**Single-box milking station with an electric side arm**

**Who needs it**
- Builders of milking installations, who fit the station into dairy barns under their own name.
- It milks one cow at a time without a person: let her in, feed her, clean her teats, attach four cups, milk, rinse and let her out.

**Volume and cost**
- 200 stations a year.
- Works cost up to €40,000.

**Space and mass**
- Up to 4.5 × 2.4 m of floor with guards, gates shut. Up to 2.7 m high with service connections.
- Up to 1,200 kg, brought in by forklift in sections.

**The cow**
- Entry from rear or side and exit at the side, each at least 600 mm clear.
- The udder's centre may lie anywhere in an area 500 mm along and 200 mm across the stall.
- Teat ends 400 to 650 mm above the floor.
- Shut gates hold 500 N at their free edge without air.

**The arm**
- Carries 4 kg of cups and full hoses.
- Survives a 1,000 N kick at the middle of the cups, downward or sideways.

**Duty and environment**
- 180 milkings a day for ten years.
- Manure, ammonia and daily washing.

**Services**
- 230 V single phase, 3.7 kW in all.
- Air at 6 to 8 bar. Remote vacuum at 44 kPa.
- From above: two feed lines and one vacuum line, each with a 90 mm sleeve.
- Milk leaves to tank or separation line through 25 mm pipe with 50.5 mm clamp ferrules.
- Level concrete floor.

**Safety**
- Moving feed parts out of reach to ISO 13857.
- Emergency stops at the controls and where the arm is serviced.

---

**What the cow asks of the arm**

The arm must work under a cow and leave her way clear. I hide its guides behind the stall's wall, in a casing that starts 850 mm above the floor. The arm hangs from a column and passes beneath.

The middle of the cups lies 1,118 mm from the column. A downward kick there gives 1,000 N × 1.118 m = 1,118 N m, which sizes the arm. The cups' mouths stand 265 mm above the head's underside, so the head must work close to the floor.

**Reaching the udder**

| Question | Chosen | Alternative | Why it loses |
|---|---|---|---|
| Reach along the cow | Slide plus one swing | Arm with an elbow | A halfway elbow takes 1,000 × 0.56 = 560 N m, under the cow and in the muck |
| Aiming the head | Fixed at 45° to the beam | Powered wrist | One more drive and cable; the slide and swing already reach |
| Cups | Four on a fixed carrier | Picked up singly | Needs a gripper and four trips, against the cost aim |
| Lift screw | 5 mm lead | 20 mm lead | About 359 N against 262 N of unbalanced weight leaves only 97 N for friction and acceleration |

The carriage runs 800 mm. The swing shifts the cups along the stall as it moves them across. Over a 200 mm band this costs 144 mm, so 656 mm stays usable everywhere. The lift's 450 mm puts the mouths at 285 to 735 mm.

**Three servos of one size**

The same 1.27 N m servo drives all three axes, the lift's with a brake. The moving masses are estimates.

| Axis | Needs | Gets |
|---|---|---|
| Carriage | 120 kg × 2 m/s² = 240 N | 1.27 × 2π / 0.020 × 0.9 = 359 N |
| Lift | 93 kg × 9.81 − 650 N gas spring = 262 N | 1.27 × 2π / 0.005 × 0.9 = 1,436 N |
| Swing | 76 kg as a 1.1 m rod: 31 kg m² × 1.6 rad/s² = 50 N m | 110 N m as rated; the 80:1 gearbox and the 4:1 gears would allow 44 × 4 = 176 N m |
| Brush swivel | 7 kg at 0.5 m: 1.75 kg m² × 4.2 rad/s² = 7.4 N m | 10 N m |

A friction clutch in the swing wheel slips at 190 N m, or 170 N at the cups, so a sideways kick pushes the arm away. The encoder reads the spindle beyond the clutch, and position survives a slip. At that torque the pinion is pushed with 190 / 0.068 / cos 20° = 2,970 N. The gearbox therefore has taper rollers rated for 3,200 N.

The downward kick stresses the 50 mm spindle to 1,118,000 / 12,270 = 91 MPa, and the 76.1 × 4 mm column to 72 MPa. Over the 300 mm between lift guide carriages it becomes 3.7 kN a pair, against 17.8 kN for each carriage.

**Cleaning, attaching and letting go**

Two counter-rotating brushes sit on a folded arm that swivels 135° over the cups and back. A tolerance ring slips at 30 N m if it is kicked sideways.

A downward kick of 1,000 N on this arm, while it covers the cups, bends its kingpin with 1,000 × 0.48 = 480 N m. That makes 480,000 / 2,127 = 226 MPa, and 304 yields at about 200 MPa. The kingpin is therefore duplex steel 2205, which holds 450 MPa. Its foot passes through the beam's top and is welded to the doubler beneath, also of 2205. With half of the moment on each side, the doubler, less two screw holes, sees 240,000 / 746 = 322 MPa. The PEEK bush bears 6 × 480,000 / (30 × 37²) = 70 MPa at its ends and is rated for 120 MPa.

Each cup is drawn onto its seat by a cord from a 20 mm air cylinder that pulls 158 N. To attach, the cylinder pays out slack, so the cord does not pull on the teat. When parked, the beam lies along the casing and the head points outward, under four rinse jets.

**Gates that stay shut without air**

Every gate is shut when its cylinder is drawn in, where a 2,000 N end lock engages. The head gate is the weakest: 2,000 × 0.234 / 0.766 = 611 N at its free edge. The trough rides on this gate and swings beneath the feed box, whose underside at 1,250 mm clears the chute by about 29 mm. This saves length.

**One cabinet for milk, feed and power**

The cabinet at the head end holds the feed box, wet bay and switchgear, one behind the other. A partition, a shelf and sealed cable ways keep vapour from the switchgear. The feed spout has 20 mm slots, and the auger ends about 122 mm behind their outer face.

Heater, milk pump and both supplies add up to 2,000 + 550 + 960 + 360 = 3,870 W. The heater has its own contactor, and the controller holds it off while the pump runs. The most at once is then 3,870 − 550 = 3,320 W, before losses in the supplies. For 3 s, though, the 48 V supply can give 30 A, which adds 480 W and makes 3,800 W. The controller must therefore hold the heater off during such peaks too.

**Made 200 times a year**

At this volume and cost, I keep moulds for small pieces and build the rest from stock.

| Pieces | Material | Process and what it asks |
|---|---|---|
| Frame, stall, gates | 304 box and tube | Sawn, notched, bent; TIG welded in jigs |
| Casing, cabinet, beam, trough | 304 sheet | Laser cut and folded; relieved corners |
| Slide plates, housings | 6061 aluminium | Milled, anodised |
| Spindle, hubs | 304 | Turned |
| Kingpin and its doubler | 2205 duplex | Turned and laser cut; welded in with duplex filler |
| Swing gears | 42CrMo4, C45 | Hobbed, hardened; bores ground |
| Milk parts | 316 | Turned, spun or sawn tube |
| Cup carrier, brush gearcase | Acetal | Milled |
| Cup shells, liners, pulsator lids | PPSU, NBR, ABS | Moulded; draft where the tool needs it |
| Trough guards | S235 | Welded, galvanised; vent holes |

I buy rails, ball screws, servos, gearbox, cylinders, valves, pumps, milk meters and the teat-finding laser.

**Hoses that follow the arm**

Servo cables cross the carriage in an energy chain and the lift in a hanging loop. Milk and vacuum hoses form one 44 mm bundle, gripped at a bridge on the frame and at the arm's tail. The 1,790 mm between hangs free. I expect it to stay 60 mm off the floor, which is still to be tested.

**Assembly and service**

1. Weld the main frame, shim the rails parallel and fit the carriage.
2. Build the lift slide on a bench. Set the gear mesh, then ream the dowel holes through both pieces.
3. Bolt the arm, still without cups, tray and tail covers, under the column with eight M8 screws.
4. Bolt on and fit out the cabinet and screw on the wall sheets, then add the stall frame, gates and guards.
5. Lay cables and hoses, fit the arm's tray, tail covers and cups, and close the casing.

Service panels come off from outside. Liners are changed by hand.

**Check against the brief**

| Target | Verdict |
|---|---|
| 4.5 × 2.4 × 2.7 m | Met: 4.06 × 2.17 × 2.45 m |
| 1,200 kg | To be tested; estimated at 1,000 kg, in bolted sections |
| 600 mm passages | Met: rear 700, side entry 960, exit 1,110 mm |
| Udder area 500 × 200 mm | Met: 656 mm along over the full 200 mm |
| Teats at 400 to 650 mm | Met: mouths reach 285 to 735 mm |
| Gates hold 500 N | Met once locked: 611 N at the weakest; that each gate locks at the soft-closing pressure is to be tested |
| 4 kg payload | Met: even added to the masses above, it makes 262 + 39 = 301 N of the lift's 1,436 N, and 50 + 8 = 58 N m of the swing's 110 N m |
| 1,000 N kick at the cups | To be tested; spindle at 91 MPa and, while the brushes cover the cups, their kingpin at 226 of 450 MPa, but the twist in the screwed-shut beam, the beam's top around the doubler and the bending of the brush bracket are not proven and must be worked out before release |
| 180 milkings a day, ten years | To be tested; at 2 m of lift travel a milking, the screw makes 263 million turns, and (11,000 / 1,430)³ gives 455 million |
| Manure, ammonia, washing | To be tested |
| 230 V, 3.7 kW | Missed by 100 W in drive peaks until the heater is held off then, as during pumping; the draw with losses is to be tested |
| Air and vacuum | Cylinders sized at 6 bar; milking at 44 kPa to be tested |
| Feed, vacuum and milk connections | Met: 88.9 mm pipes for the sleeves, and a 25 mm union with 50.5 mm ferrules each for the tank and the separation line |
| Level concrete floor | Met: flat feet, drilled for M12 anchors, which the parts list still lacks |
| ISO 13857 at the feed outlet | Not assured: slots of 20 mm need 120 mm and have about 122 mm, but any wider slot needs more. The slots must be narrowed to leave room for tolerance, and the auger's end must be measured at assembly |
| Emergency stops | Missed on the gate side. Fitted on the cabinet door and on a service panel; response to be tested |
| €40,000 | Not costed, and to be priced before release; one servo size, a fixed cup carrier, stock sections and galvanised guards serve it |
| 200 a year | Not shown: jigs and few moulds serve it, but the hours for welding and assembly are still to be worked out |

These weak spots stay open:

- Cups cannot be aimed singly, and the head turns by about 13° over the 200 mm band, so unusual udders rely on the slack cords. Which teat positions can still be attached has to be worked out, and the buyer asked whether they cover his herds.
- At 6 bar a rear leaf can close with up to 990 × 0.232 / 0.361 = 636 N at its edge. The soft-closing regulator is therefore set to 1.4 bar, which leaves 636 × 1.4 / 6 = 148 N. That every gate still closes and locks at this pressure is to be tested.
- At its lowest, the arm's safety pad is 5 mm above the floor. Ordinary anchor heads stand higher, so the lift's lower limit must be raised above them, which the model does not show yet.

Another is a plain miss: nobody on the gate side can reach a stop button. A third one must go there before release, and the model does not have it. The safety relay's three inputs are taken, so I still have to work out how the button joins the circuit, how its cable passes the gates, and where neither a cow nor an open gate strikes it.

design.py (build123d, millimetres) builds the pieces and their assembly, and ends with product, the parts list, where each made piece names the folder of its shop programs. Its other words: bodies: what moves as one, the first standing still; joins: how the copies of a body hold; joints: a tree, each at 0 in the pose drawn; stops: copies that meet at the end of a range; loops: pins that close a linkage; couples: gears, screws, belts and cables; cables: drawn only; order: each copy with the way it comes from, and how far; show: about six seconds of the product at work; stands: false if it is held, hung or bolted down; mounted: what a wall, door or bench holds; bends: pressed aside as the other moves; yearly: how many are made in a year; spec: the ratings, loads, sizes and flows of such a product; drives: what moves each axis; tools: tool points with their payload; harnesses: wires and cables with their ends, holds and runs, cut to length; tolerances: datums, sizes and fits that matter, by piece. Part 1 of 8:

FILE: design.py
"""Single-box milking robot with an electric side arm. X runs toward the cow's head, Y from the side gates to the casing."""

import math
import re
from functools import cache

from build123d import *


# Stock sheet and plate
SKIN, SHEET, PLATE_3, PLATE_5, PLATE_6, PLATE_10, PLATE_13, PLATE_16 = 1.52, 1.9, 3.04, 4.76, 6.35, 9.53, 12.7, 15.88
EDGE_BREAK = 0.3  # brushed off the cut edges that a hand or a cow meets; small plates are tumbled instead
PLUGGED_HOLE = 40  # holes up to this size mostly lie under screw heads, buttons and glands, and are drawn square

# Standard fasteners, by thread size
CLEAR = {3: 3.4, 4: 4.5, 5: 5.5, 6: 6.6, 8: 9, 10: 11, 12: 14}
PITCH = {3: 0.5, 4: 0.7, 5: 0.8, 6: 1, 8: 1.25, 10: 1.5, 12: 1.75}
CAP_HEAD = {3: (5.5, 2.5), 4: (7, 3), 5: (8.5, 4), 6: (10, 5), 8: (13, 6), 10: (16, 8)}  # ISO 4762: head, key
BUTTON_HEAD = {3: (5.7, 1.65, 2), 4: (7.6, 2.2, 2.5), 5: (9.5, 2.75, 3), 6: (10.5, 3.3, 4), 8: (14, 4.4, 5)}  # ISO 7380: head, height, key
HEXAGON = {6: (10, 4, 5.2), 8: (13, 5.3, 6.8), 10: (16, 6.4, 8.4), 12: (18, 7.5, 10.8)}  # ISO 4017 and 4032: flats, head, nut
RIVET_NUT = {5: (7, 16), 6: (9, 18), 8: (11, 20), 10: (13, 22)}  # hole, length: long sizes for walls of 3 to 5; the outer half collapses
CLINCH = {4: (5.4, 7.9, 2), 5: (6.4, 8.7, 2), 6: (8.7, 11, 4)}  # shank, body, height
STEM = 24  # height of a hose stem

# Main frame and casing
HOOP_X, HOOP_Z = 1300, 1930  # half the stall's length; centre line of the overhead tubes
WALL_Y, SERVICE_Y = 800, 1220
CASING_LOW, CASING_TOP = 850, 2060
POST, POST_WALL, POST_TOP = 80, 4, 2040
CASING_X, BAY_X = HOOP_X + POST / 2, HOOP_X - POST / 2
FOOT, MAIN_FOOT, ANCHOR_EDGE = 150, 200, 22
WALL_BEAM, TOP_BEAM, BEAM_WALL = 60, 100, 4
RAIL_BEAM_Z, TOP_BEAM_Z = (1050, 1485), 1960
WALL_BOLTS, WALL_BOLT_PITCH, WALL_WASHER, WALL_SHANK, WALL_TOP = 10, 272, (24, 2), 23, 1974
SLIM, SLIM_WALL = 40, 3  # sections of the service side and the cabinet
SILL, HEADER, HEADER_Z = 60, 80, 1920
SILL_TOP, HEADER_LOW = CASING_LOW + SILL, HEADER_Z - HEADER / 2
UPRIGHT_X, UPRIGHT_Y = CASING_X - SLIM / 2, SERVICE_Y - SLIM / 2
ROOF_SHEETS, ROOF_FLAT_Y, ROOF_EAVE_Z, ROOF_LAP_Z = 3, 1100, 1990, 1922
ROOF_PITCH, ROOF_SCREW_SPAN, ROOF_SCREW_Z = 2 * CASING_X / ROOF_SHEETS, 600, (1990, 1940)
ROOF_GROMMET, ROOF_GROMMET_X, ROOF_GROMMET_Z = 36, (485, 1170), 2031
END_SHEET_Y, END_SCREW_Y, END_SCREW_Z = 846, (860, UPRIGHT_Y), (1000, 1400, 1800)
WIDE_PANEL, NARROW_PANEL, PANEL_GAP, PANEL_RETURN = 950, 390, 4, 30
PANEL_SCREW_IN, PANEL_SCREW_Z, PANEL_NUT_IN = 100, 1900, 18
SCREEN_Z, BEZEL, SCREEN = 1130, (450, 360, 70), (350, 270)
SCREEN_BODY, SCREEN_VESA, SCREEN_LEAD = (390, 310), 100, (120, 60)  # VESA 100
SCREEN_STOP_Z = 1400
BED_X, BED_LENGTH, BED = 200, 1240, (40, 10)  # bright bars under the carriage rails
SHIM, SHIM_T = 24, 2  # peeled at assembly until rails and ball screw lie parallel within 0.05
RAIL_PITCH, LONG_RAIL_HOLES = 120, 11
BED_Y = WALL_Y + WALL_BEAM + BED[1] + SHIM_T
CROSS_X, CROSS_PLATE, CROSS_BOLT_SPAN = 450, (130, 60), 90
HOOP_BOLT_Z, ANCHOR_BOLT_SPAN = (1815, 1870), 90
END_ANCHOR, RAIL_ANCHOR_X = (690, 735), -710  # pivots of the end gates' cylinders: on the wall, and under the top rail
RINSE_X, RINSE_BOLT_SPAN, SPRAY_X = -1070, 70, -140
HOSE_BRIDGE_X, HOSE_BRIDGE_Z, HOSE_BRIDGE_HALF, GROMMET = 940, RAIL_BEAM_Z[1] - 15, 55, 60
HOSE_BUNDLE, HOSE_BIGHT, HOSE_BIGHT_ANGLE = 44, (800, 1340, 250), -50  # the loop to the arm: its diameter, and place and heading of its lowest point
KERB, KERB_Y, KERB_ANCHOR_SPAN = (1230, 160), 1140, 1160

# The arm's axes: where they stand, and their travel from there
COLUMN_X, COLUMN_Y, HEAD_Z, SWING = 190, 1050, 230, 50
CARRIAGE_RANGE, LIFT_RANGE, SWING_RANGE = (-400, 400), (-210, 240), (-55, 20)

# Carriage and lift: size 20 profile rails and 20 mm ball screws
RAIL, RAIL_SEAT, GUIDE_H, GUIDE, GUIDE_HOLES = (20, 17.5, 14.6), 9, 30, (77.5, 44), (36, 32)
CARRIAGE_Y = BED_Y + GUIDE_H
MAST_Y = CARRIAGE_Y + PLATE_16
CARRIAGE_HALF, CARRIAGE_Z, CARRIAGE_GUIDE_SPAN, GUIDE_SEAT = 230, (860, 1740), 300, 10.5
LIFT_RAIL, LIFT_RAIL_Z, LIFT_RAIL_SPAN, SHORT_RAIL_HOLES = 840, 1290, 160, 7
SCREW_HEIGHT, SCREW_D, JOURNAL = 40, 20, 15
LONG_THREAD, LONG_LEAD, LONG_SHOULDER_X, LONG_SCREW_Z = 920, 20, 650, 1268
LIFT_THREAD, LIFT_LEAD, LIFT_SHOULDER_Z, LIFT_SCREW_X = 580, 5, 1515, 170
NUT_BODY, NUT_FLANGE, NUT_HOLES = (36, 41), (58, 44, 10), (33.2, 33.2)  # DIN 69051 form B: four of its holes on a circle of 47
BLOCK_Z, BLOCK_BORE, BLOCK_FEET, BLOCK_FOOT, CAP_CIRCLE = (-18, 6), 32, 84, 20, 48
MOTOR_PLATE_Z, COUPLING_Z, BUFFER_Y, BUFFER_SPAN = (-88, -72), (-74, -34), -31.5, 44
NUT_BLOCK, NUT_BLOCK_BACK, NUT_BLOCK_SCREWS, CLAMP_AT = 40, -38, 50, (11.5, 3.5)
SERVO_FACE, SERVO_SPIGOT, SERVO_CIRCLE, SERVO_SHAFT, SERVO_FLANGE = 60, 50, 70, (14, 30), 8  # 60 mm servo flange
SERVO_LENGTH, BRAKED_LENGTH = 110, 150
SLIDE_Z, SLIDE_HALF, SLIDE_GUIDE_Z, SLIDE_TOP = 1080, 110, (45, 345), 390
SLIDE_BACK = MAST_Y + GUIDE_H - COLUMN_Y
SLIDE_FRONT = SLIDE_BACK + PLATE_16
LIFT_NUT_Z, LIFT_NUT_FRONT = (105, 155), -60
BLOCK_SEAT, TAIL_FLOAT = round(BLOCK_BORE + 0.02, 2), 1  # H7: a cap clamps the fixed pair, and the far bearing floats with heat
GAS_X, GAS_Z, GAS_EYE = -170, (885, 600), 10  # lower eye from the floor, upper eye on the slide
CHAIN_ARM_Z, LOOP_ARM_X, LOOP_ARM_Z, LOOP_X = 1712, -212, 1620, -400
CARRIAGE_TIES, SLIDE_TIES = (-110,), ((GAS_X, 480), (38, 365))

# Swing drive, from the underside of its housing
HOUSING, HOUSING_HALF, HOUSING_NOSE = 160, 55, 60
TAPER, TAPER_SEAT, SEAL_SHAFT, LOWER_TAPER_Z = (50, 90, 21.75), 89.96, 70, 12  # 30210 in P7 seats
SPINDLE_FOOT, SPINDLE_END, HUB_Z, HUB_D, CLUTCH_D = -14, 40, (176, 188, 238), 60, 96
HUB_PITCH = 2  # M60 x 2 for a KMK 12 nut
LINING, GEAR_FACE, SWING_MODULE, SWING_TEETH, GEARBOX_RATIO = 3, 20, 2, (17, 68), 80
SWING_THINNING, MESH_DOWEL = 0.05, (5, 28)  # 0.1 of backlash is 1.7 at the cups; dowels fix the centres once the mesh is set
KEYED_BORE, KEYWAY = 14, (5, 2.3)  # DIN 6885 for shafts of 12 to 17: width, and depth in the hub
PINION_BORE, PINION_LENGTH, WHEEL_BORE, GRIND_STOCK = 16, 31, HUB_D + 0.05, 0.1  # both gears are hardened; their bores and the wheel's faces are then ground
WHEEL_Z = HUB_Z[1] + LINING
THRUST_Z, DISC_HEIGHT = WHEEL_Z + GEAR_FACE + LINING, 4
PINION_X, PINION_SCREW_Z = -SWING_MODULE * sum(SWING_TEETH) / 2, (GEAR_FACE + PINION_LENGTH) / 2
SHELF_Z, GEARBOX_LENGTH = (218, 230, 272), 85
GEARBOX_D, GEARBOX_PILOT, GEARBOX_CIRCLE, GEARBOX_SHAFT_Z = 70, (52, 5), 62, (-36, -8)  # size 70 output face, shaft 16 x 28
KEY, KEY_Z = (12, 8, 40), 206
STOP_AT, STOP_POST, STOP_SEAT, STOP_DEPTH, STOP_EARS, STOP_EAR_R = (0, -66), (20, 60), 19.95, 44, (47, 80), 80
SPINDLE_COLLAR, STOP_RING_Z, UPPER_TAPER_Z = 76, SPINDLE_FOOT + 1, HOUSING - LOWER_TAPER_Z
RING_PIN, GEAR_GUARD, GEAR_GUARD_TOP, GEAR_GUARD_SCREWS = (5, 14), (-124, 86), 217, ((-45, -74), (45, -74))
ENCODER_Z, ENCODER_SCREWS, ENCODER_BRACKET_Z = 262, 32, 292
COLUMN_TUBE, FLANGE_D, FLANGE_T, FLANGE_CIRCLE, FLANGE_BOLTS, PAD_T, PILOT = (76.1, 4), 140, 14, 112, 8, 12, 60
BEAM_TOP = 150

# Beam: along -X from the column's axis, heights from the head's underside, +Y the service side
BEAM_X, BEAM_HALF, BEAM_LOW, BEAM_CHAMFER, BEAM_STEP = (-760, 130), 100, 8, 25, (-230, 28)
TRAY_TOP, TRAY_SCREW_X, TRAY_SCREW_Z = 58, (-720, -255, 80), 42
TRAY_STAY_AT, BEAM_VENT_AT = (TRAY_SCREW_X[1], 20), (-520, 100)
HEAD_ANGLE, KNUCKLE_X = 45, BEAM_X[0] - PLATE_5
COVER_Y, COVER_TOP, COVER_END, COVER_SCREW_Z = (-75, 15), 232, -120, 189
COVER_LUG_AT = (-175, 163)
BULKHEAD_X, CORD_GUIDE_X, CORD_PITCH, CORD_STROKE = -440, -740, 36, 150
CORD_RESERVE, CORD_SHEATH = 25, 8  # stroke left to pull with when a cup is seated; the lined tube that the cord runs in
CORD_CYLINDER_END, CORD_ROD_TIP = -60 - CORD_STROKE - CORD_RESERVE, 44 + CORD_RESERVE
AIR_HOLE_X, CONDUIT_X = -145, 100
RIB_SPAN, RIB_ARCH, CABLE_LANE, DOUBLER_X = 90, (72, 118), 50, (-712, -590)
ROOT_END, ROOT_HALF, ROOT_Z, ROOT_RIDGE, ROOT_SCREW_X, ROOT_SCREW_Z = 440, 150, (0, 215, 300), 80, (170, 400), 24
ROOT_START = BEAM_X[1] + PLATE_5
HOSE_EXIT_Z = 150
ROOT_DRAIN, ROOT_DRAIN_SPAN = (20, 10), 200  # notches in the back let wash water off the floor
FOOT_PAD, FOOT_PAD_IN, FOOT_PAD_LEAD = 15, 10, (160, 25)  # thickness, set back from the edges, socket
ARM_NODE, ARM_NODE_AT, ARM_NODE_FEET = (220, 70, 60), (290, 95), 180
PULSATOR, PULSATOR_AT, PULSATOR_LID, PULSATOR_FEET = (136, 84, 32), ((200, -72), (330, -72)), 52, 116
GALLERY_Z, OUTLET_Z = 7, 22
SOLENOID_AT, PULSE_BOARD, PULSE_BOARD_X, PULSE_BOARD_HOLES, LID_SCREW_X = ((-36, -17), (-36, 17)), (54, 60), 28, (44, 50), -10

# Head: X runs forward from its back plate
CHEEK = ((0, 0), (255, 0), (168, 195), (155, 268), (95, 268), (0, 236))
HEAD_INNER, FLOOR = BEAM_HALF - PLATE_3, PLATE_6
LASER_X, LASER_HALF, LASER_LOW, LASER_SCREWS, WINDOW = (98, 149), 55, 205, 80, (84, 32)
LENS_Z = 245  # the fan rises at 10 degrees, and clears the cups' mouths by 3
FINS, FIN_T, FIN_PITCH, AXLES, AXLE_D, ROLLER_D = 5, 4, 47.4, ((158, 174), (185, 78)), 8, 22
CUP_AT, CARRIER_TOP, CARRIER_SCREWS = ((310, -67), (310, 67), (390, -31), (390, 31)), 38, ((285, 0), (385, 0))
TOOL_AT, SPRAY_AT, EDGE_R = (335, 0), (407, 0), 4
THIMBLE, THIMBLE_TOP, THIMBLE_PLAY, CORD_Z = 21, 21, 0.2, FLOOR + 4.2  # end play, so that the carrier seats on the floor
LASER_SCREW_X, VISOR = 140, (132, 166, 56)  # visor: back, front, half its width
CUP_SPIGOT, CUP_BASE, CUP_BASE_Z, CUP_NECK, MILK_BORE = (24, 14), 36, (6, 56, 68), 32, 20
EYE_BEAD, CORD_PIN_Z = (12.6, 9.7), 10.5  # diameter of the barb, and where it catches
NECK_PITCH, NECK_CORE, NECK_RELIEF, CUP_SEAM_Z = 1.5, 30.4, (29.7, 59), 42  # the base screws into the shell on M32 x 1.5
LINER_SEAT, LINER_SEAT_Z, LINER_BEAD, LINER_TAIL_Z = 22, (71, 73), 26.5, 40
BARREL_Z, LINER_STRETCH, LINER_CHAMBER, LINER_LIP = (97, 197), 10, 50, 2  # stretched by 7 percent between rim and seat
SHELL_D, SHELL_WALL, SHELL_TOP = (44, 47), 3, 216
LINER_HEAD, LINER_Z, LINER_MOUTH, LINER_BARREL = 58, (182, 203, 227), 22, 27
MILK_PORT, PULSE_PORT, NIPPLE = (12, 33), (8, 84), 26  # diameter and height of the ports

# Brush unit: X runs out from its pivot
SWIVEL_AT, SWIVEL_ARM, SWIVEL_ARM_Z, KEYED_HUB = (-665, 45), (9, 515), (157, 217), 72
KINGPIN, KINGPIN_Z, SWIVEL_BUSH = 30, (155, 195), (34, 37, 42)
SLIP_RING, SLIP_Z, SLIP_FLANGE, BUMPER, BUMPER_X = (26, 28, 15), 214, 34, (16, 9.5), 190
SWIVEL_MOTOR_Z, SLIP_SEAT_Z, SLIP_GRIP = BEAM_TOP - PLATE_3 - PLATE_6, KINGPIN_Z[1] + 2, 0.04
WORM_CASE, WORM_HOLES, WORM_SHOULDER = (76, 56, 50), (60, 40), 6
BRACKET_X, BRACKET_Z, BRUSH_AT = (365, 520), 273, (500, 132, 332)  # at work the bracket roofs all four cups, and the brushes turn beyond them
BRUSH_MODULE, BRUSH_TEETH, BRUSH, BRUSH_SHAFT, BRUSH_START = 1.5, 46, (66, 140), 12, 11
BRUSH_SPAN, BRUSH_SEAT = BRUSH_MODULE * BRUSH_TEETH, 27.95  # 6001 bearings pressed into acetal
GEARCASE_HALF, GEARCASE_TOP, GEARCASE_Z, GEAR_POCKET_Z = 82, 45, (-67, -45), -23
BRUSH_MOTOR, BRUSH_MOTOR_CIRCLE, GEAR_PIN_Z, COLLAR_PIN_Z, DRIVE_PIN_AT = (62, 105), 48, -29, 6, (10, 0)
FORK_D, FORK_BORE = 8, (8.5, 38)  # the motor's shaft, and the bore that it floats in
MOTOR_PILOT, LID_DOWEL, LID_DOWEL_SEAT, LID_DOWELS = 20, (4, 16), 3.95, ((-45, -46), (45, -46))

# End cabinet: feed box, wet bay and switch cabinet, one behind the other
CAB_X, CAB_Z, FEED_BOX_Z = (1342, 2110), (200, 2088), 1250
BACK_Y, PARTITION_Y, DOOR_FRAME_Y, SHELF_LEVEL = 1160, 1590, 1830, 940
CAB_MID, CAB_WIDTH, CAB_INNER, CAB_FLOOR = sum(CAB_X) / 2, CAB_X[1] - CAB_X[0], (CAB_X[0] + SHEET, CAB_X[1] - SHEET), CAB_Z[0] + PLATE_3
DUCT, DUCT_AT, HOSE_WAY_Z, SIDE_WAY_Y = 80, (1440, 1965), 1700, 1020
WET_WAY, SHELF_WAY, DRUM_WAY, DRAIN_AT = (1810, 800), (1810, 1720), (1950, 1740), (2049, 1440)  # cable and hose holes
DUCT_SEAL, SHELF_SEAL, MAINS_SOCKET_Z = (DUCT - 6, 28), (GROMMET, 25), (2410, 2424)  # window and bundle of each seal
ROOF_PIPE, ROOF_PIPE_Z, FEED_PIPES, MAINS_AT, DECK_LEAD_AT = (88.9, 2), (2040, 2450), ((1690, 1050), (1905, 1050)), (1816, 1687), (1440, 900)
DOOR_Z, DOOR_DEPTH, DOOR_HINGE_IN, DOOR_OPEN, LOCK_X = ((950, 2084), (204, 944)), 20, 130, 110, 1382
HINGE_LEAF, HINGE_HOLES = 3, ((-23, -7), (-23, -23))
BUTTON_Z, BUTTON_PITCH, STOP_Z, PANEL_HOLE = 1330, 85, 1120, 22.3  # IEC 60947-5-1 holes
SIGN, SIGN_Z, SIGN_HOLES = (460, 300, 8), 1730, (420, 260)
AUGER_AT, AUGER, AUGER_PITCH, AUGER_TURNS, FEEDER_BOLTS = (1590, 1308), (25, 66, 3), 55, 5, (120, 56)
HOPPER_HALF, HOPPER_FLOOR, SPOUT, SPOUT_Y = 45, 1269, (76.1, 2), (760, 955)
GUARD_SLOT, GUARD_BAR = 20, 3.5  # ISO 13857: the auger ends 120 behind slots of 20

# Milk line but for its valve on the roof
RECEIVER_AT, RECEIVER, RECEIVER_Z, RECEIVER_END = (1565, 1385), (304, 2), (700, 1000), 60
DISH_FLAT, BOTTOM_RISE, LID_RISE = 70, 30, 10  # both ends are cones, which bear the vacuum
INLET_PITCH, INLET_Y, RISER, TRAP = 50, 60, (50.8, 1.5), (160, 300)
LID_PORT, TRAP_INLET, RISER_JOG, RISER_BEND = (65, -35), (100, 215), (300, 1300), 100  # the riser steps aside so far, from that height
TUNDISH, DRAIN_END, PUMP_DRAIN_Z = (101.6, 2, 30), (1950, 1030, 30), 252
CRADLE_Z, CRADLE_SPAN = 800, 340
MILK_TUBE, MILK_AT, PUMP_X, PUMP_Z, PUMP_FEET = (25, 1.5, 50), (1964, 1326), 1914, 310, (130, 90)
UNION, FILTER, VALVE_LENGTH = 44, (76, 480), 110  # ISO 2852 ferrules of 50.5
PUMP_TOP = PUMP_Z + 100
FILTER_Z = PUMP_TOP + 2 * UNION + VALVE_LENGTH
VALVE_Z = (PUMP_TOP + UNION, FILTER_Z + FILTER[1] + UNION, 2150)  # the dump valve lies under the filter, and drains it
SUCTION_PATH = ((*RECEIVER_AT, RECEIVER_Z[0] - RECEIVER_END), (*RECEIVER_AT, PUMP_Z), (RECEIVER_AT[0], BACK_Y + 30, PUMP_Z), (PUMP_X, BACK_Y + 30, PUMP_Z), (PUMP_X, MILK_AT[1] - 25 - UNION, PUMP_Z))
TRAP_Z, SHUT_OFF, SHUT_OFF_Z, WATER_BLOCK, WATER_BLOCK_AT = ROOF_PIPE_Z[0] - UNION - TRAP[1], (50, 50, 60), 1530, (110, 70, 70), (1800, 470)
LID_Z = RECEIVER_Z[1] + RECEIVER_END
RISER_PATH = [(RECEIVER_AT[0] + x, RECEIVER_AT[1], z) for x, z in ((0, LID_Z + UNION), (0, RISER_JOG[1]), (RISER_JOG[0], sum(RISER_JOG)),
                                                                   (RISER_JOG[0], TRAP_Z + TRAP_INLET[1]), (TRAP_INLET[0], TRAP_Z + TRAP_INLET[1]))]
DRAIN_PATH = ((*DRAIN_AT, CAB_Z[0]), (*DRAIN_AT, DRAIN_END[2] + 8), DRAIN_END)
METER, METER_PITCH, METER_Z, WATER_FILTER_AT = (60, 130, 60), 80, 1370, (1900, 1400)
BOILER, BOILER_AT, DOSER, DOSER_AT = (300, 520, 200), (1560, 515), (90, 120, 80), ((1880, 620), (2000, 620), (2000, 400))

# Mounting plate: width, height and depth of each unit, and where it sits
GEAR_PLATE, GEAR_PLATE_Z, GEAR_PLATE_BOLTS, EAR = (700, 900), 1450, (660, 860), 12
GEAR_Y = PARTITION_Y + PLATE_3 + GAS_EYE + PLATE_6
ROW_Z, TRUNK_Z, TIE_X = (1820, 1500, 1130), (1690, 1310), (1480, 1610, 1700, 1810, 1955)
DRIVE, DRIVE_X, CONTACTOR, CONTACTOR_X = (45, 150, 90), (1420, 1478, 1536), (50, 90, 80), (1596, 1925, 1656)
SUPPLY_48, SUPPLY_24, SUPPLY_X, INVERTER, INVERTER_X = (110, 150, 130), (60, 150, 120), (1745, 1850), (72, 150, 110), 2010
SHUNT, SHUNT_X = (100, 90, 50), 1625
CONTROLLER, CONTROLLER_X, VALVE_BOARD, VALVE_BOARD_HOLES, VALVE_BOARD_X = (240, 150, 60), 1530, (110, 60), (100, 50), 1740
BOND_X = (1700, 1990)  # earth straps to the body and to the doors
BOILER_EARTH_AT = (1885, 1370)
DIN_RAIL, DIN_RAIL_X, DIN_SCREWS, DIN_UNIT_X, EARTH_X = 220, 1930, 196, (1885, 1990), 1740

# Cup rinse and kerb
PARK_X, JET_Z, JET, HANGER_HALF, HANGER_END = 0, 690, (46, 35, 50), 95, 1410  # jet: across, sealing face and tip below its plate
TREAD, TREAD_PITCH, TREAD_COUNT = (20, 4, 1.5), 38, (29, 3)

# Stall frame and gates. Tubes: diameter, wall, and the bend radius where they are bent
HOOP_TUBE, GATE_TUBE, BAR_TUBE, FLANK_TUBE = (48.3, 3.2, 130), (42.4, 2.6, 150), (38, 2), (33.7, 2.6, 70)
HOOP_NOTCH, GATE_NOTCH, NOTCH_TIP = 48.5, 42.5, 13  # a notched end stops so far short of the mating tube's axis
TOP_RAIL_Y, CENTRE_POST_Y, TIE_Z = 165, 215, 1700
HOOP_PLATE_Y, HOOP_PLATE_Z = WALL_Y - PLATE_10, (1660, 1970)
CROSS_PLATE_Y = WALL_Y - SHEET - PLATE_10
HOOP_PATH = ((0, 0, PLATE_10), (0, 0, HOOP_Z), (0, HOOP_PLATE_Y, HOOP_Z))
CENTRE_POST_PATH = ((0, 0, PLATE_10), (0, 0, HOOP_Z), (0, CENTRE_POST_Y, HOOP_Z))
DECK_Y, DECK_Z = (222, 620), HOOP_Z + GATE_TUBE[0] / 2
VALVE_BOX, VALVE_BOX_AT, VALVE_BOX_FEET = (230, 280, 100), (60, 370), (180, 160)
SENSOR_BOX, SENSOR_BOX_AT, SENSOR_BOX_FEET = (140, 200, 75), (320, 340), (100, 150)
GATE_LOW, GATE_TOP, GATE_BARS, GATE_BAR_PITCH = 150, 1710, 5, 260
SIDE_LEAF, HEAD_LEAF, REAR_LEAF = 1100, 745, 340
SIDE_FRAME_PATH, HEAD_FRAME_PATH, REAR_FRAME_PATH = (((NOTCH_TIP, 0, GATE_TOP), (w, 0, GATE_TOP), (w, 0, GATE_LOW), (NOTCH_TIP, 0, GATE_LOW)) for w in (SIDE_LEAF, HEAD_LEAF, REAR_LEAF))
FLANK_Z, FLANK_BULGE = 1020, 140
FLANK_PATH = ((0, -NOTCH_TIP, 0), (0, -FLANK_BULGE, 0), (SIDE_LEAF, -FLANK_BULGE, 0), (SIDE_LEAF, -NOTCH_TIP, 0))
HEAD_BAR_Z = (410, 1150, 1290, 1450)
HINGE_OFFSET, LUG_R = 85, 22
END_GATE_X = HOOP_X + HINGE_OFFSET
STILE_Z, PLUG_HEAD = (110, 1758), 6
PIN, BUSH, BUSH_FLANGE = 16, (18, 12), (24, 1)  # hinge pins, and their polymer bushes
LUG_Z = (STILE_Z[0] - PLUG_HEAD - BUSH_FLANGE[1] - PLATE_10, STILE_Z[1] + PLUG_HEAD + BUSH_FLANGE[1] + 3)  # end play for the welding
SIDE_OPEN, END_OPEN, REAR_OPEN = 72, 80, 90  # each gate's range takes the whole stroke of its cylinder, whose cushioned ends are its stops
CRANK_TOP, HEAD_CRANK_R, REAR_CRANK_R, CRANK_WIDTH = 1754.5, 255, 232, 56
CRANK_Z = CRANK_TOP - PLATE_16
CYLINDER_Z, EYE_WIDTH = 1824, 24
CLEVIS_X, SIDE_ANCHOR = 570, (252, 490)
CLEVIS_Z = GATE_TOP + GATE_TUBE[0] / 2
SHORT_POST, GATE_POST, RAIL_POST = 57, 74, 77
HANGER_Z = CYLINDER_Z + EYE_WIDTH / 2
SIDE_STROKE, END_STROKE = 400, 320
CYLINDER_BORE, CYLINDER_CAP, CYLINDER_SQUARE, CYLINDER_DEAD = 50, 33, 65, 106  # ISO 15552
CYLINDER_TAIL, CYLINDER_NOSE, CYLINDER_ROD = 27, 101, 20
GATE_SWITCH, GATE_SWITCH_X = (28, 6), CYLINDER_TAIL + CYLINDER_CAP + 8
TROUGH_X, TROUGH_DEPTH, TROUGH_Z = (85, 655), 350, (200, 860, 1160)  # along the head gate; floor, eave, ridge
PAN_Z, PAN_LIP = 470, 640
NECK, NECK_AT, NECK_TOP = 100, (160, 205), 1070
HOOD_SLOPE = math.degrees(math.atan2(TROUGH_Z[2] - TROUGH_Z[1], TROUGH_DEPTH - BAR_TUBE[0] / 2))
NECK_Z = TROUGH_Z[1] + (TROUGH_DEPTH - NECK_AT[1]) * math.tan(math.radians(HOOD_SLOPE))
CHUTE, CHUTE_SLOPE = (205, 88, 50), 32
GUARD, GUARD_TOP, GUARD_RAIL_Z = 100, 1550, (680, 1000, 1320)
GUARD_AT = ((1605, -95), (2470, -95), (2365, 1040), (-1385, -180))

# Cable holds
TIE_LUG, GLAND_THREAD, CHAIN_BRIDGE = (24, 22), 11, 7
CHAIN, CHAIN_END, CHAIN_SCREWS, CHAIN_PITCH, CHAIN_BEND_X, CHAIN_ARM_X = (50, 36), 60, (10, 32), 46, -50, -30
CHAIN_Y, CHAIN_Z = WALL_Y + WALL_BEAM / 2, (RAIL_BEAM_Z[1] + WALL_BEAM / 2, CARRIAGE_Z[1] + 8)


ADD, CUT = Mode.ADD, Mode.SUBTRACT
WAY = {"x": (1, 0, 0), "y": (0, 1, 0), "z": (0, 0, 1), "-x": (-1, 0, 0), "-y": (0, -1, 0), "-z": (0, 0, -1)}
BOTH = (-1, 1)


# Features. Each runs along an axis from a to b; its sketch lies in the two other coordinates, in x, y, z order.
def across(axis, at):
    return {"x": Plane.YZ.offset(at), "y": Plane.XZ.offset(-at), "z": Plane.XY.offset(at)}[axis]


def outline(plane, corners):
    """A closed sketch. A third number on a corner is its radius."""
    with BuildSketch(plane) as sketch:
        with BuildLine():
            Polyline(*[corner[:2] for corner in corners], close=True)
        make_face()
        for u, v, *radius in corners:
            if radius and radius[0]:
                fillet(sketch.vertices().sort_by_distance((u, v, 0))[0], radius[0])
    return sketch.sketch


def pad(axis, a, b, corners, mode=ADD):
    extrude(outline(across(axis, a), corners), b - a, dir=WAY[axis], mode=mode)


def boss(axis, a, b, d, spots=((0, 0),), mode=ADD):
    with BuildSketch(across(axis, a)) as sketch:
        with Locations(*map(tuple, spots)):
            Circle(d / 2)
    extrude(sketch.sketch, b - a, dir=WAY[axis], mode=mode)


def hole(axis, a, b, d, spots=((0, 0),)):
    boss(axis, a, b, d, spots, CUT)


def hexagon(a, b, flats, mode=ADD):
    pad("z", a, b, ring(flats / math.cos(math.radians(30)), 6), mode)


def turned(*profile, at=(0, 0), mode=ADD):
    """A revolve about Z of (diameter, z) corners."""
    revolve(outline(Plane((*at, 0), (1, 0, 0), (0, -1, 0)), [(d / 2, *rest) for d, *rest in profile]), Axis((*at, 0), (0, 0, 1)), mode=mode)


def seat(mouth, floor, d, at=(0, 0), lead=0.5):
    """A bore along Z with a lead-in chamfer at its mouth."""
    inward = math.copysign(lead, floor - mouth)
    turned((0, mouth), (d + 2 * lead, mouth), (d, mouth + inward), (d, floor), (0, floor), at=at, mode=CUT)


def bend_radius(t):
    return t if t < 3 else 1.25 * t if t < 6 else 1.5 * t


def folded(axis, a, b, t, line):
    """Sheet of thickness t to the left of an open line, bent at each corner."""
    points = [Vector(p) for p in line]
    ways = [(q - p).normalized() for p, q in zip(points, points[1:])]
    right, left = [], []
    for point, before, after in zip(points, ways[:1] + ways, ways + ways[-1:]):
        turn = before.cross(after).Z
        other = point + Vector(0, 0, 1).cross(before + after) * (t / (1 + before.dot(after)))
        bent = abs(turn) > 1e-6
        right.append((point.X, point.Y, bent * (bend_radius(t) + t * (turn > 0))))
        left.append((other.X, other.Y, bent * (bend_radius(t) + t * (turn < 0))))
    pad(axis, a, b, right + left[::-1])


def tray(length, width, height, t):
    """A pan on z = 0 with four flanges and relieved corners."""
    x, y, relief = length / 2, width / 2, bend_radius(t) + 1.5 * t
    folded("x", relief - x, x - relief, t, [(-y, height), (-y, 0), (y, 0), (y, height)])
    folded("y", relief - y, y - relief, t, [(-x, height), (-x, 0), (x, 0), (x, height)])


def break_edges(t, size):
    """Chamfers outline, windows and large holes of a sheet of thickness t on both sides. A size of 0 leaves it as the laser cuts it."""
    if size:
        normals = {}
        for side in faces():
            for rim in side.edges():
                normals.setdefault(rim, []).append(side.normal_at(rim @ 0.5))
        square = [rim for rim, pair in normals.items() if abs(pair[0].dot(pair[-1])) < 0.1]
        chamfer([rim for rim in square if abs(rim.length - t) > 0.01 and (not rim.is_closed or 2 * rim.radius > PLUGGED_HOLE)], size)


def break_ends(axis):
    """Chamfers both sawn ends of a tube, inside and out."""
    first, *_, last = faces().sort_by(axis)
    chamfer([*first.edges(), *last.edges()], EDGE_BREAK)


def hollow_bar(axis, a, b, width, height, wall):
    pad(axis, a, b, centred(width, height, 2 * wall))
    pad(axis, a, b, centred(width - 2 * wall, height - 2 * wall, wall), CUT)


def pipe(axis, a, b, d, wall):
    boss(axis, a, b, d)
    hole(axis, a, b, d - 2 * wall)


def bent_tube(path, d, wall, radius):
    with BuildLine() as line:
        FilletPolyline(*path, radius=radius)
    with BuildSketch(Plane(path[0], z_dir=Vector(path[1]) - Vector(path[0]))) as section:
        Circle(d / 2)
        Circle(d / 2 - wall, mode=CUT)
    sweep(section.sketch, line.wire())


# Outlines, patterns and places
def rect(u0, u1, v0, v1, r=0):
    return [(u0, v0, r), (u1, v0, r), (u1, v1, r), (u0, v1, r)]


def centred(width, height, r=0, at=(0, 0)):
    return rect(at[0] - width / 2, at[0] + width / 2, at[1] - height / 2, at[1] + height / 2, r)


def polar(radius, angle, at=(0, 0)):
    return at[0] + radius * math.cos(math.radians(angle)), at[1] + radius * math.sin(math.radians(angle))


def ring(d, count, first=0, at=(0, 0)):
    return [polar(d / 2, first + 360 * k / count, at) for k in range(count)]


def row(count, pitch, middle=0):
    return [middle + pitch * (k - (count - 1) / 2) for k in range(count)]


def grid(us, vs):
    return [(u, v) for u in us for v in vs]


def four(width, height, at=(0, 0)):
    return grid(row(2, width, at[0]), row(2, height, at[1]))


def on(x, y, z, up="z", ahead=None):
    """The place at which a piece's own Z points up that way, and its X ahead."""
    return Location(Plane((x, y, z), WAY[ahead or ("y" if "x" in up else "x")], WAY[up]))


def spot(place, x=0, y=0, z=0):
    return [round(v, 3) for v in (place * Pos(x, y, z)).position]


def heading(place, way):
    return [round(v, 6) for v in (place * Pos(*WAY[way])).position - place.position]


# Standard parts
@cache
def make_cap_screw(d, length):
    with BuildPart() as piece:
        head, key = CAP_HEAD[d]
        turned((0, -length), (0.8 * d, -length), (d, 0.1 * d - length), (d, 0), (head, 0), (head, 0.9 * d), (0.9 * head, d), (0, d))
        hexagon(0.45 * d, d, key, CUT)
    return piece.part


@cache
def make_button_screw(d, length):
    with BuildPart() as piece:
        head, height, key = BUTTON_HEAD[d]
        turned((0, -length), (0.8 * d, -length), (d, 0.1 * d - length), (d, 0), (head, 0), (head, 0.15 * height), (0.75 * head, height, 0.9 * height), (0, height))
        hexagon(0.4 * height, height, key, CUT)
    return piece.part


@cache
def make_wall_screw():
    with BuildPart() as piece:
        d, t = WALL_WASHER
        add(Pos(0, 0, t) * make_button_screw(8, WALL_SHANK + t))
        boss("z", 0, t, d)
    return piece.part


@cache
def make_hex_bolt(d, length):
    with BuildPart() as piece:
        turned((0, -length), (d - 1.2, -length), (d, 0.6 - length), (d, 0), (0, 0))
        hexagon(0, HEXAGON[d][1], HEXAGON[d][0])
    return piece.part


@cache
def make_set_screw(d, length):
    with BuildPart() as piece:
        turned((0, -length), (d - 1.2, -length), (d, 0.6 - length), (d, 0), (0, 0))
        hexagon(-0.39 * length, 0, d / 2, CUT)
    return piece.part


@cache
def make_nut(d):
    with BuildPart() as piece:
        hexagon(0, HEXAGON[d][2], HEXAGON[d][0])
        hole("z", 0, HEXAGON[d][2], d)
    return piece.part


@cache
def make_thin_nut(d, flats, height):
    with BuildPart() as piece:
        hexagon(0, height, flats)
        hole("z", 0, height, d)
    return piece.part


@cache
def make_clinch_nut(d):
    with BuildPart() as piece:
        shank, body, height = CLINCH[d]
        turned((d, -0.9), (shank, -0.9), (shank, 0), (body, 0), (body, height), (d, height))
    return piece.part


@cache
def make_rivet_nut(d):  # without the bulge that setting raises behind the wall
    with BuildPart() as piece:
        body, length = RIVET_NUT[d]
        turned((d, -length), (body - 1, -length), (body, 0.5 - length), (body, 0), (d + 0.6, 0), (d + 0.6, -length / 2), (d, -length / 2))
    return piece.part


@cache
def make_hose_stem(d, stud):
    with BuildPart() as piece:
        hexagon(0, 6, HEXAGON[d][0])
        turned((0, -stud), (d, -stud), (d, 3), (8, 6), (8, STEM), (0, STEM))
        hole("z", -stud, STEM, 5)
    return piece.part


@cache
def make_plain_ring(bore, outside, width):
    with BuildPart() as piece:
        turned((bore, 0), (outside, 0), (outside, width), (bore, width))
    return piece.part


def facing(x, z, y=GEAR_Y):
    """A place on an upright plate, with Z toward the service side and Y up."""
    return on(x, y, z, "y", "-x")


def ears(size, *places):
    return [at * Pos(0, y, 2) for at in places for y in row(2, size[1] + 2 * EAR)]


def aimed(start, toward, z):
    return Pos(start[0], start[1], z) * Rot(0, 0, math.degrees(math.atan2(toward[1] - start[1], toward[0] - start[0])))


def crank_pin(gate, tail, radius, side):
    """Where a shut gate's crank meets the rod eye of its drawn-in cylinder."""
    hinge, closed = spot(gate), CYLINDER_TAIL + CYLINDER_DEAD + END_STROKE + CYLINDER_NOSE
    base = math.dist(hinge, tail)
    angle = math.atan2(tail[1] - hinge[1], tail[0] - hinge[0]) + side * math.acos((base ** 2 + radius ** 2 - closed ** 2) / (2 * base * radius))
    return [*polar(radius, math.degrees(angle), hinge), 0]


# Main frame
@cache
def make_main_post():
    with BuildPart() as piece:
        hollow_bar("z", PLATE_13, POST_TOP, POST, POST, POST_WALL)
        hole("y", -POST / 2, 0, RIVET_NUT[10][0], grid([0], HOOP_BOLT_Z))
        hole("x", -POST / 2, POST / 2, RIVET_NUT[6][0], grid([END_SCREW_Y[0] - WALL_Y - POST / 2], END_SCREW_Z))
    return piece.part


@cache
def foot_plate(size, t):
    with BuildPart() as piece:
        pad("z", 0, t, centred(size, size, 10))
        hole("z", 0, t, CLEAR[12], [(0, 0), *four(size - 2 * ANCHOR_EDGE, size - 2 * ANCHOR_EDGE)])
    return piece.part


def make_main_foot():
    return foot_plate(MAIN_FOOT, PLATE_13)


@cache
def make_rail_beam():
    with BuildPart() as piece:
        hollow_bar("x", -BAY_X, BAY_X, WALL_BEAM, WALL_BEAM, BEAM_WALL)
        hole("y", -WALL_BEAM / 2, 0, RIVET_NUT[8][0], grid(row(WALL_BOLTS, WALL_BOLT_PITCH), [0]))
        hole("z", 0, WALL_BEAM / 2, RIVET_NUT[5][0], [(BED_X + x, 0) for x in CHAIN_SCREWS])
    return piece.part


@cache
def make_low_beam():
    with BuildPart() as piece:
        hollow_bar("x", -BAY_X, BAY_X, WALL_BEAM, WALL_BEAM, BEAM_WALL)
    return piece.part


@cache
def make_top_beam():
    with BuildPart() as piece:
        hollow_bar("x", -BAY_X, BAY_X, WALL_BEAM, TOP_BEAM, BEAM_WALL)
        hole("y", -WALL_BEAM / 2, 0, RIVET_NUT[8][0], grid([s * x for s in BOTH for x in TOP_BOLT_X], [HOOP_Z - TOP_BEAM_Z]))
        hole("y", -WALL_BEAM / 2, 0, RIVET_NUT[6][0], grid(ROOF_SCREW_X, [ROOF_SCREW_Z[0] - TOP_BEAM_Z]))
    return piece.part


@cache
def make_rail_bed():
    with BuildPart() as piece:
        pad("z", 0, BED[1], centred(BED_LENGTH, BED[0]))
        hole("z", 0, BED[1], 5, grid(row(LONG_RAIL_HOLES, RAIL_PITCH), [0]))
    return piece.part


@cache
def make_outrigger():
    with BuildPart() as piece:
        hollow_bar("y", 0, SERVICE_Y - SLIM - WALL_Y - POST, SLIM, SLIM, SLIM_WALL)
    return piece.part


@cache
def make_upright():
    with BuildPart() as piece:
        hollow_bar("z", SILL_TOP, HEADER_LOW, SLIM, SLIM, SLIM_WALL)
        hole("x", 0, SLIM / 2, RIVET_NUT[6][0], grid([0], END_SCREW_Z))
    return piece.part


@cache
def make_sill():
    with BuildPart() as piece:
        hollow_bar("x", -CASING_X, CASING_X, SLIM, SILL, SLIM_WALL)
        break_ends(Axis.X)
        screws = grid(PANEL_SCREW_X, [SLIM / 2 - PANEL_NUT_IN])
        hole("z", 0, SILL / 2, CLEAR[6], screws)
        for at in screws:  # their heads pass the lower wall
            seat(-SILL / 2, 0, CLEAR[10], at, EDGE_BREAK)
        hole("y", 0, SLIM / 2, RIVET_NUT[6][0], grid(row(2, RINSE_BOLT_SPAN, RINSE_X), [0]))
        seat(-SILL / 2, 0, RIVET_NUT[8][0], (SPRAY_X, 0), EDGE_BREAK)
    return piece.part


@cache
def make_header():
    with BuildPart() as piece:
        hollow_bar("x", -CASING_X, CASING_X, SLIM, HEADER, SLIM_WALL)
        hole("y", 0, SLIM / 2, RIVET_NUT[6][0], grid(ROOF_SCREW_X, [ROOF_SCREW_Z[1] - HEADER_Z]) + grid(PANEL_SCREW_X, [PANEL_SCREW_Z - HEADER_Z]))
    return piece.part


@cache
def make_hose_bridge():  # carries the loop of hoses to the arm clear of the floor
    with BuildPart() as piece:
        half = HOSE_BRIDGE_HALF
        folded("y", WALL_Y + WALL_BEAM, SIDE_WAY_Y + half, PLATE_3, [(-half, 28), (-half, 0), (half, 0), (half, 28)])
        hole("z", 0, PLATE_3, GROMMET, [(0, SIDE_WAY_Y)])
    return piece.part


# Linear guides
def rail_section(play):
    w, h, waist = RAIL[0] / 2 + play, RAIL[1], RAIL[2] / 2 + play
    half = [(w, 0), (w, 0.45 * h), (waist, 0.58 * h), (waist, 0.68 * h), (w, 0.8 * h), (w, h + play)]
    return half + [(-y, z) for y, z in half[::-1]]


@cache
def make_rail(length, count):
    with BuildPart() as piece:
        pad("x", -length / 2, length / 2, rail_section(0))
        hole("z", 0, RAIL_SEAT, 6, grid(row(count, RAIL_PITCH), [0]))
        hole("z", RAIL_SEAT, RAIL[1], 9.5, grid(row(count, RAIL_PITCH), [0]))
    return piece.part


@cache
def make_guide():
    with BuildPart() as piece:
        pad("z", 4.6, GUIDE_H, centred(50.5, GUIDE[1]))
        pad("z", 4.6, GUIDE_H - 1, centred(GUIDE[0], GUIDE[1] - 1))  # end caps with wipers
        pad("x", -GUIDE[0], GUIDE[0], rail_section(0.05), CUT)
        hole("z", GUIDE_H - 6, GUIDE_H, 5, four(*GUIDE_HOLES))
    return piece.part


@cache
def make_shim():
    with BuildPart() as piece:
        pad("z", 0, SHIM_T, centred(SHIM, SHIM, 2))
        pad("z", 0, SHIM_T, rect(-CLEAR[6] / 2, CLEAR[6] / 2, -CLEAR[6] / 2, SHIM, 3.2), CUT)
    return piece.part


# Screw drives of carriage and lift: Z runs along the screw from its fixed shoulder
@cache
def make_screw_base():
    with BuildPart() as piece:
        pad("y", -PLATE_13, 0, rect(-15, 100, RAIL_BEAM_Z[0] + WALL_BEAM / 2, RAIL_BEAM_Z[1] - WALL_BEAM / 2))
        hole("y", -PLATE_13, 0, 6, grid([-sum(BLOCK_Z) / 2, -sum(MOTOR_PLATE_Z) / 2], row(2, BLOCK_FEET, LONG_SCREW_Z)))
    return piece.part


@cache
def make_ball_screw(length):
    with BuildPart() as piece:
        turned((0, -50), (11, -50), (12, -49.5), (12, -30), (JOURNAL, -30), (JOURNAL, 0), (SCREW_D, 0), (SCREW_D, length), (JOURNAL, length), (JOURNAL, length + 12), (JOURNAL - 1, length + 13), (0, length + 13))
    return piece.part


@cache
def make_ball_nut():
    with BuildPart() as piece:
        boss("z", -NUT_FLANGE[2], 0, NUT_FLANGE[0])
        pad("z", -NUT_FLANGE[2], 0, centred(NUT_FLANGE[0] + 2, NUT_FLANGE[1]), Mode.INTERSECT)
        boss("z", 0, NUT_BODY[1], NUT_BODY[0] - 0.03)
        hole("z", -NUT_FLANGE[2], NUT_BODY[1], SCREW_D)
        hole("z", -NUT_FLANGE[2], 0, CLEAR[6], four(*NUT_HOLES))
    return piece.part


def pedestal(a, b):
    foot, shoulder = -SCREW_HEIGHT, BLOCK_FOOT - SCREW_HEIGHT
    half = [(50, foot), (50, shoulder), (31, shoulder, 5), (31, 32, 4)]
    pad("z", a, b, half + [(-x, *rest) for x, *rest in half[::-1]])
    hole("y", foot, shoulder, CLEAR[6], grid(row(2, BLOCK_FEET), [(a + b) / 2]))


@cache
def make_bearing_block():
    with BuildPart() as piece:
        pedestal(*BLOCK_Z)
        seat(BLOCK_Z[0], 0, BLOCK_SEAT)
        hole("z", *BLOCK_Z, 27)
        hole("z", *BLOCK_Z, 4, ring(CAP_CIRCLE, 4, 45) + grid(row(2, BUFFER_SPAN), [BUFFER_Y]))
    return piece.part


@cache
def make_motor_plate():
    with BuildPart() as piece:
        pedestal(*MOTOR_PLATE_Z)
        seat(*MOTOR_PLATE_Z, SERVO_SPIGOT)
        hole("z", *MOTOR_PLATE_Z, 5, ring(SERVO_CIRCLE, 4, 45))
    return piece.part


@cache
def make_bearing_cap():
    with BuildPart() as piece:
        pad("z", 0, PLATE_3, centred(48, 48, 6))
        hole("z", 0, PLATE_3, 27)
        hole("z", 0, PLATE_3, CLEAR[4], ring(CAP_CIRCLE, 4, 45))
    return piece.part


@cache
def make_lock_nut(d, outside, height):
    with BuildPart() as piece:
        turned((d, 0), ((d + outside) / 2, 0), (outside, 2), (outside, height), (d, height))
        for slot in ring(outside, 4):
            pad("z", 0, height, centred(4, 4, at=slot), CUT)
    return piece.part


def clamp_slit(a, b):
    pad("z", a, b, rect(0, 20, -0.75, 0.75), CUT)
    for start, end, d in ((-20, 0, 4), (0, CLAMP_AT[1], CLEAR[4]), (CLAMP_AT[1], 20, 7.6)):
        hole("y", start, end, d, [(CLAMP_AT[0], (a + b) / 2)])


@cache
def make_coupling():
    with BuildPart() as piece:
        low, high = COUPLING_Z
        turned((SERVO_SHAFT[0], low), (34, low), (34, low + 17), (30, low + 17), (30, high - 17), (34, high - 17), (34, high), (12, high), (12, high - 20), (SERVO_SHAFT[0], high - 20))
        clamp_slit(low, low + 12)
        clamp_slit(high - 12, high)
    return piece.part


@cache
def make_buffer():
    with BuildPart() as piece:
        turned((0, -8), (4, -8), (4, 0), (15, 0), (15, 30, 3), (0, 30))
    return piece.part


@cache
def make_servo(length):
    with BuildPart() as piece:
        pad("z", -length, 0, centred(SERVO_FACE, SERVO_FACE, 3))
        for corner in four(SERVO_FACE, SERVO_FACE):
            pad("z", -length, -SERVO_FLANGE, centred(22, 22, 5, corner), CUT)
        boss("z", 0, 3, SERVO_SPIGOT - 0.02)
        boss("z", -length - 12, -length, 19)  # M17 socket: power, brake and encoder in one cable
        hole("z", -70, 3, SERVO_SHAFT[0] + 0.1)
        hole("z", -65.5, -14.5, 31)
        hole("z", -SERVO_FLANGE, 0, CLEAR[5], ring(SERVO_CIRCLE, 4, 45))
    return piece.part


@cache
def make_servo_shaft():
    with BuildPart() as piece:
        d, length = SERVO_SHAFT
        turned((0, -69.9), (d, -69.9), (d, length - 0.5), (d - 1, length), (0, length))
        boss("z", -65, -15, 30)  # rotor
    return piece.part


def guide_holes(back, spots):
    hole("y", back, back + PLATE_16, CLEAR[5], spots)
    hole("y", back + GUIDE_SEAT, back + PLATE_16, 10, spots)


# Carriage
@cache
def make_carriage_plate():
    with BuildPart() as piece:
        pad("y", 0, PLATE_16, rect(-CARRIAGE_HALF, CARRIAGE_HALF, *CARRIAGE_Z, 15))
        for z in RAIL_BEAM_Z:
            pad("y", 0, PLATE_16, centred(90, 250, 25, (0, z)), CUT)
        guide_holes(0, [at for guide in grid(row(2, CARRIAGE_GUIDE_SPAN), RAIL_BEAM_Z) for at in four(*GUIDE_HOLES, guide)])
        hole("y", 0, PLATE_16, 5, grid(row(2, LIFT_RAIL_SPAN), row(SHORT_RAIL_HOLES, RAIL_PITCH, LIFT_RAIL_Z)))
        feet = [LIFT_SHOULDER_Z - z for z in (sum(BLOCK_Z) / 2, sum(MOTOR_PLATE_Z) / 2, LIFT_THREAD - TAIL_FLOAT - sum(BLOCK_Z) / 2)]
        hole("y", 0, PLATE_16, 6, grid(row(2, BLOCK_FEET, LIFT_SCREW_X), feet) + CHAIN_ARM_HOLES + LOOP_ARM_HOLES)
        hole("y", 0, PLATE_16, CLEAR[8], grid([0], row(2, NUT_BLOCK_SCREWS, LONG_SCREW_Z)))
        hole("y", 0, PLATE_16, 8, [(GAS_X, GAS_Z[0])])
        hole("y", 0, PLATE_16, 16, grid(CARRIAGE_TIES, [CARRIAGE_Z[1] - 22]))  # for cable ties
    return piece.part

@cache
def make_nut_block():  # its back meets the buffers
    with BuildPart() as piece:
        pad("z", 0, NUT_BLOCK, rect(-34, 34, NUT_BLOCK_BACK, SCREW_HEIGHT, 2))
        seat(0, NUT_BLOCK, NUT_BODY[0])
        hole("z", 0, 16, 6, four(*NUT_HOLES))
        hole("y", SCREW_HEIGHT - 22, SCREW_HEIGHT, 8, grid(row(2, NUT_BLOCK_SCREWS), [NUT_BLOCK / 2]))
    return piece.part


@cache
def make_chain_arm():
    with BuildPart() as piece:
        top = CHAIN_Z[1]
        folded("x", -35, 35, PLATE_3, [(PLATE_3, CHAIN_ARM_Z - 14), (PLATE_3, top), (WALL_Y + 8 - MAST_Y, top)])
        hole("y", 0, PLATE_3, CLEAR[6], CHAIN_ARM_HOLES)
        hole("z", top - PLATE_3, top, CLINCH[5][0], [(CHAIN_ARM_X + x, CHAIN_Y - MAST_Y) for x in CHAIN_SCREWS])
    return piece.part


@cache
def make_loop_arm():
    with BuildPart() as piece:
        front = GUIDE_H + PLATE_16 - PLATE_3
        folded("z", LOOP_ARM_Z - 30, LOOP_ARM_Z + 30, PLATE_3, [(LOOP_X - 25, front), (-CARRIAGE_HALF - 50, front), (-CARRIAGE_HALF - 5, 0), (LOOP_ARM_X + 14, 0)])
        hole("y", 0, PLATE_3, CLEAR[6], LOOP_ARM_HOLES)
        for x in row(2, 22, LOOP_X):  # tie slots
            pad("y", front, front + PLATE_3, centred(5, 12, 1, (x, LOOP_ARM_Z - 15)), CUT)
    return piece.part


# Lift slide, about the column's axis
@cache
def make_lift_plate():
    with BuildPart() as piece:
        ear = GAS_Z[1] + 25
        pad("y", SLIDE_BACK, SLIDE_FRONT, [(-SLIDE_HALF, 0, 6), (SLIDE_HALF, 0, 6), (SLIDE_HALF, SLIDE_TOP, 6), (-40, SLIDE_TOP, 30), (GAS_X + 25, ear, 15), (GAS_X - 25, ear, 15), (GAS_X - 25, SLIDE_TOP + 50, 15), (-SLIDE_HALF, SLIDE_TOP - 40, 30)])
        guide_holes(SLIDE_BACK, [at for guide in grid(row(2, LIFT_RAIL_SPAN), SLIDE_GUIDE_Z) for at in four(*GUIDE_HOLES[::-1], guide)])
        hole("y", SLIDE_BACK, SLIDE_FRONT, CLEAR[8], HOUSING_HOLES + [(GAS_X, GAS_Z[1])])
        hole("y", SLIDE_BACK, SLIDE_FRONT, CLEAR[6], SHELF_HOLES)
        hole("y", SLIDE_BACK, SLIDE_FRONT, MESH_DOWEL[0], HOUSING_DOWELS + SHELF_DOWELS)
        hole("y", SLIDE_BACK, SLIDE_FRONT, 8, LIFT_NUT_HOLES)
        hole("y", SLIDE_BACK, SLIDE_FRONT, 6, ENCODER_BRACKET_HOLES)
        hole("y", SLIDE_BACK, SLIDE_FRONT, CLEAR[6], [(x, z) for middle, z in SLIDE_TIES for x in row(2, 22, middle)])  # for cable ties
    return piece.part


@cache
def make_lift_nut_block():
    with BuildPart() as piece:
        back, middle = MAST_Y + 4 - COLUMN_Y, (LIFT_SCREW_X, MAST_Y + SCREW_HEIGHT - COLUMN_Y)
        pad("z", *LIFT_NUT_Z, [(62, SLIDE_FRONT), (LIFT_SCREW_X - 36, SLIDE_FRONT, 12), (LIFT_SCREW_X - 36, back, 4), (LIFT_SCREW_X + 34, back, 4), (LIFT_SCREW_X + 34, LIFT_NUT_FRONT, 4), (62, LIFT_NUT_FRONT)])
        seat(*LIFT_NUT_Z, NUT_BODY[0], middle)
        hole("z", LIFT_NUT_Z[0], LIFT_NUT_Z[0] + 16, 6, four(*NUT_HOLES, middle))
        hole("y", SLIDE_FRONT, LIFT_NUT_FRONT, CLEAR[8], LIFT_NUT_HOLES)
    return piece.part


def gas_spring_eye():
    pad("y", -GAS_EYE / 2, GAS_EYE / 2, [(-9, -9, 8), (9, -9, 8), (9, 20), (-9, 20)])
    hole("y", -GAS_EYE, GAS_EYE, 8.2)
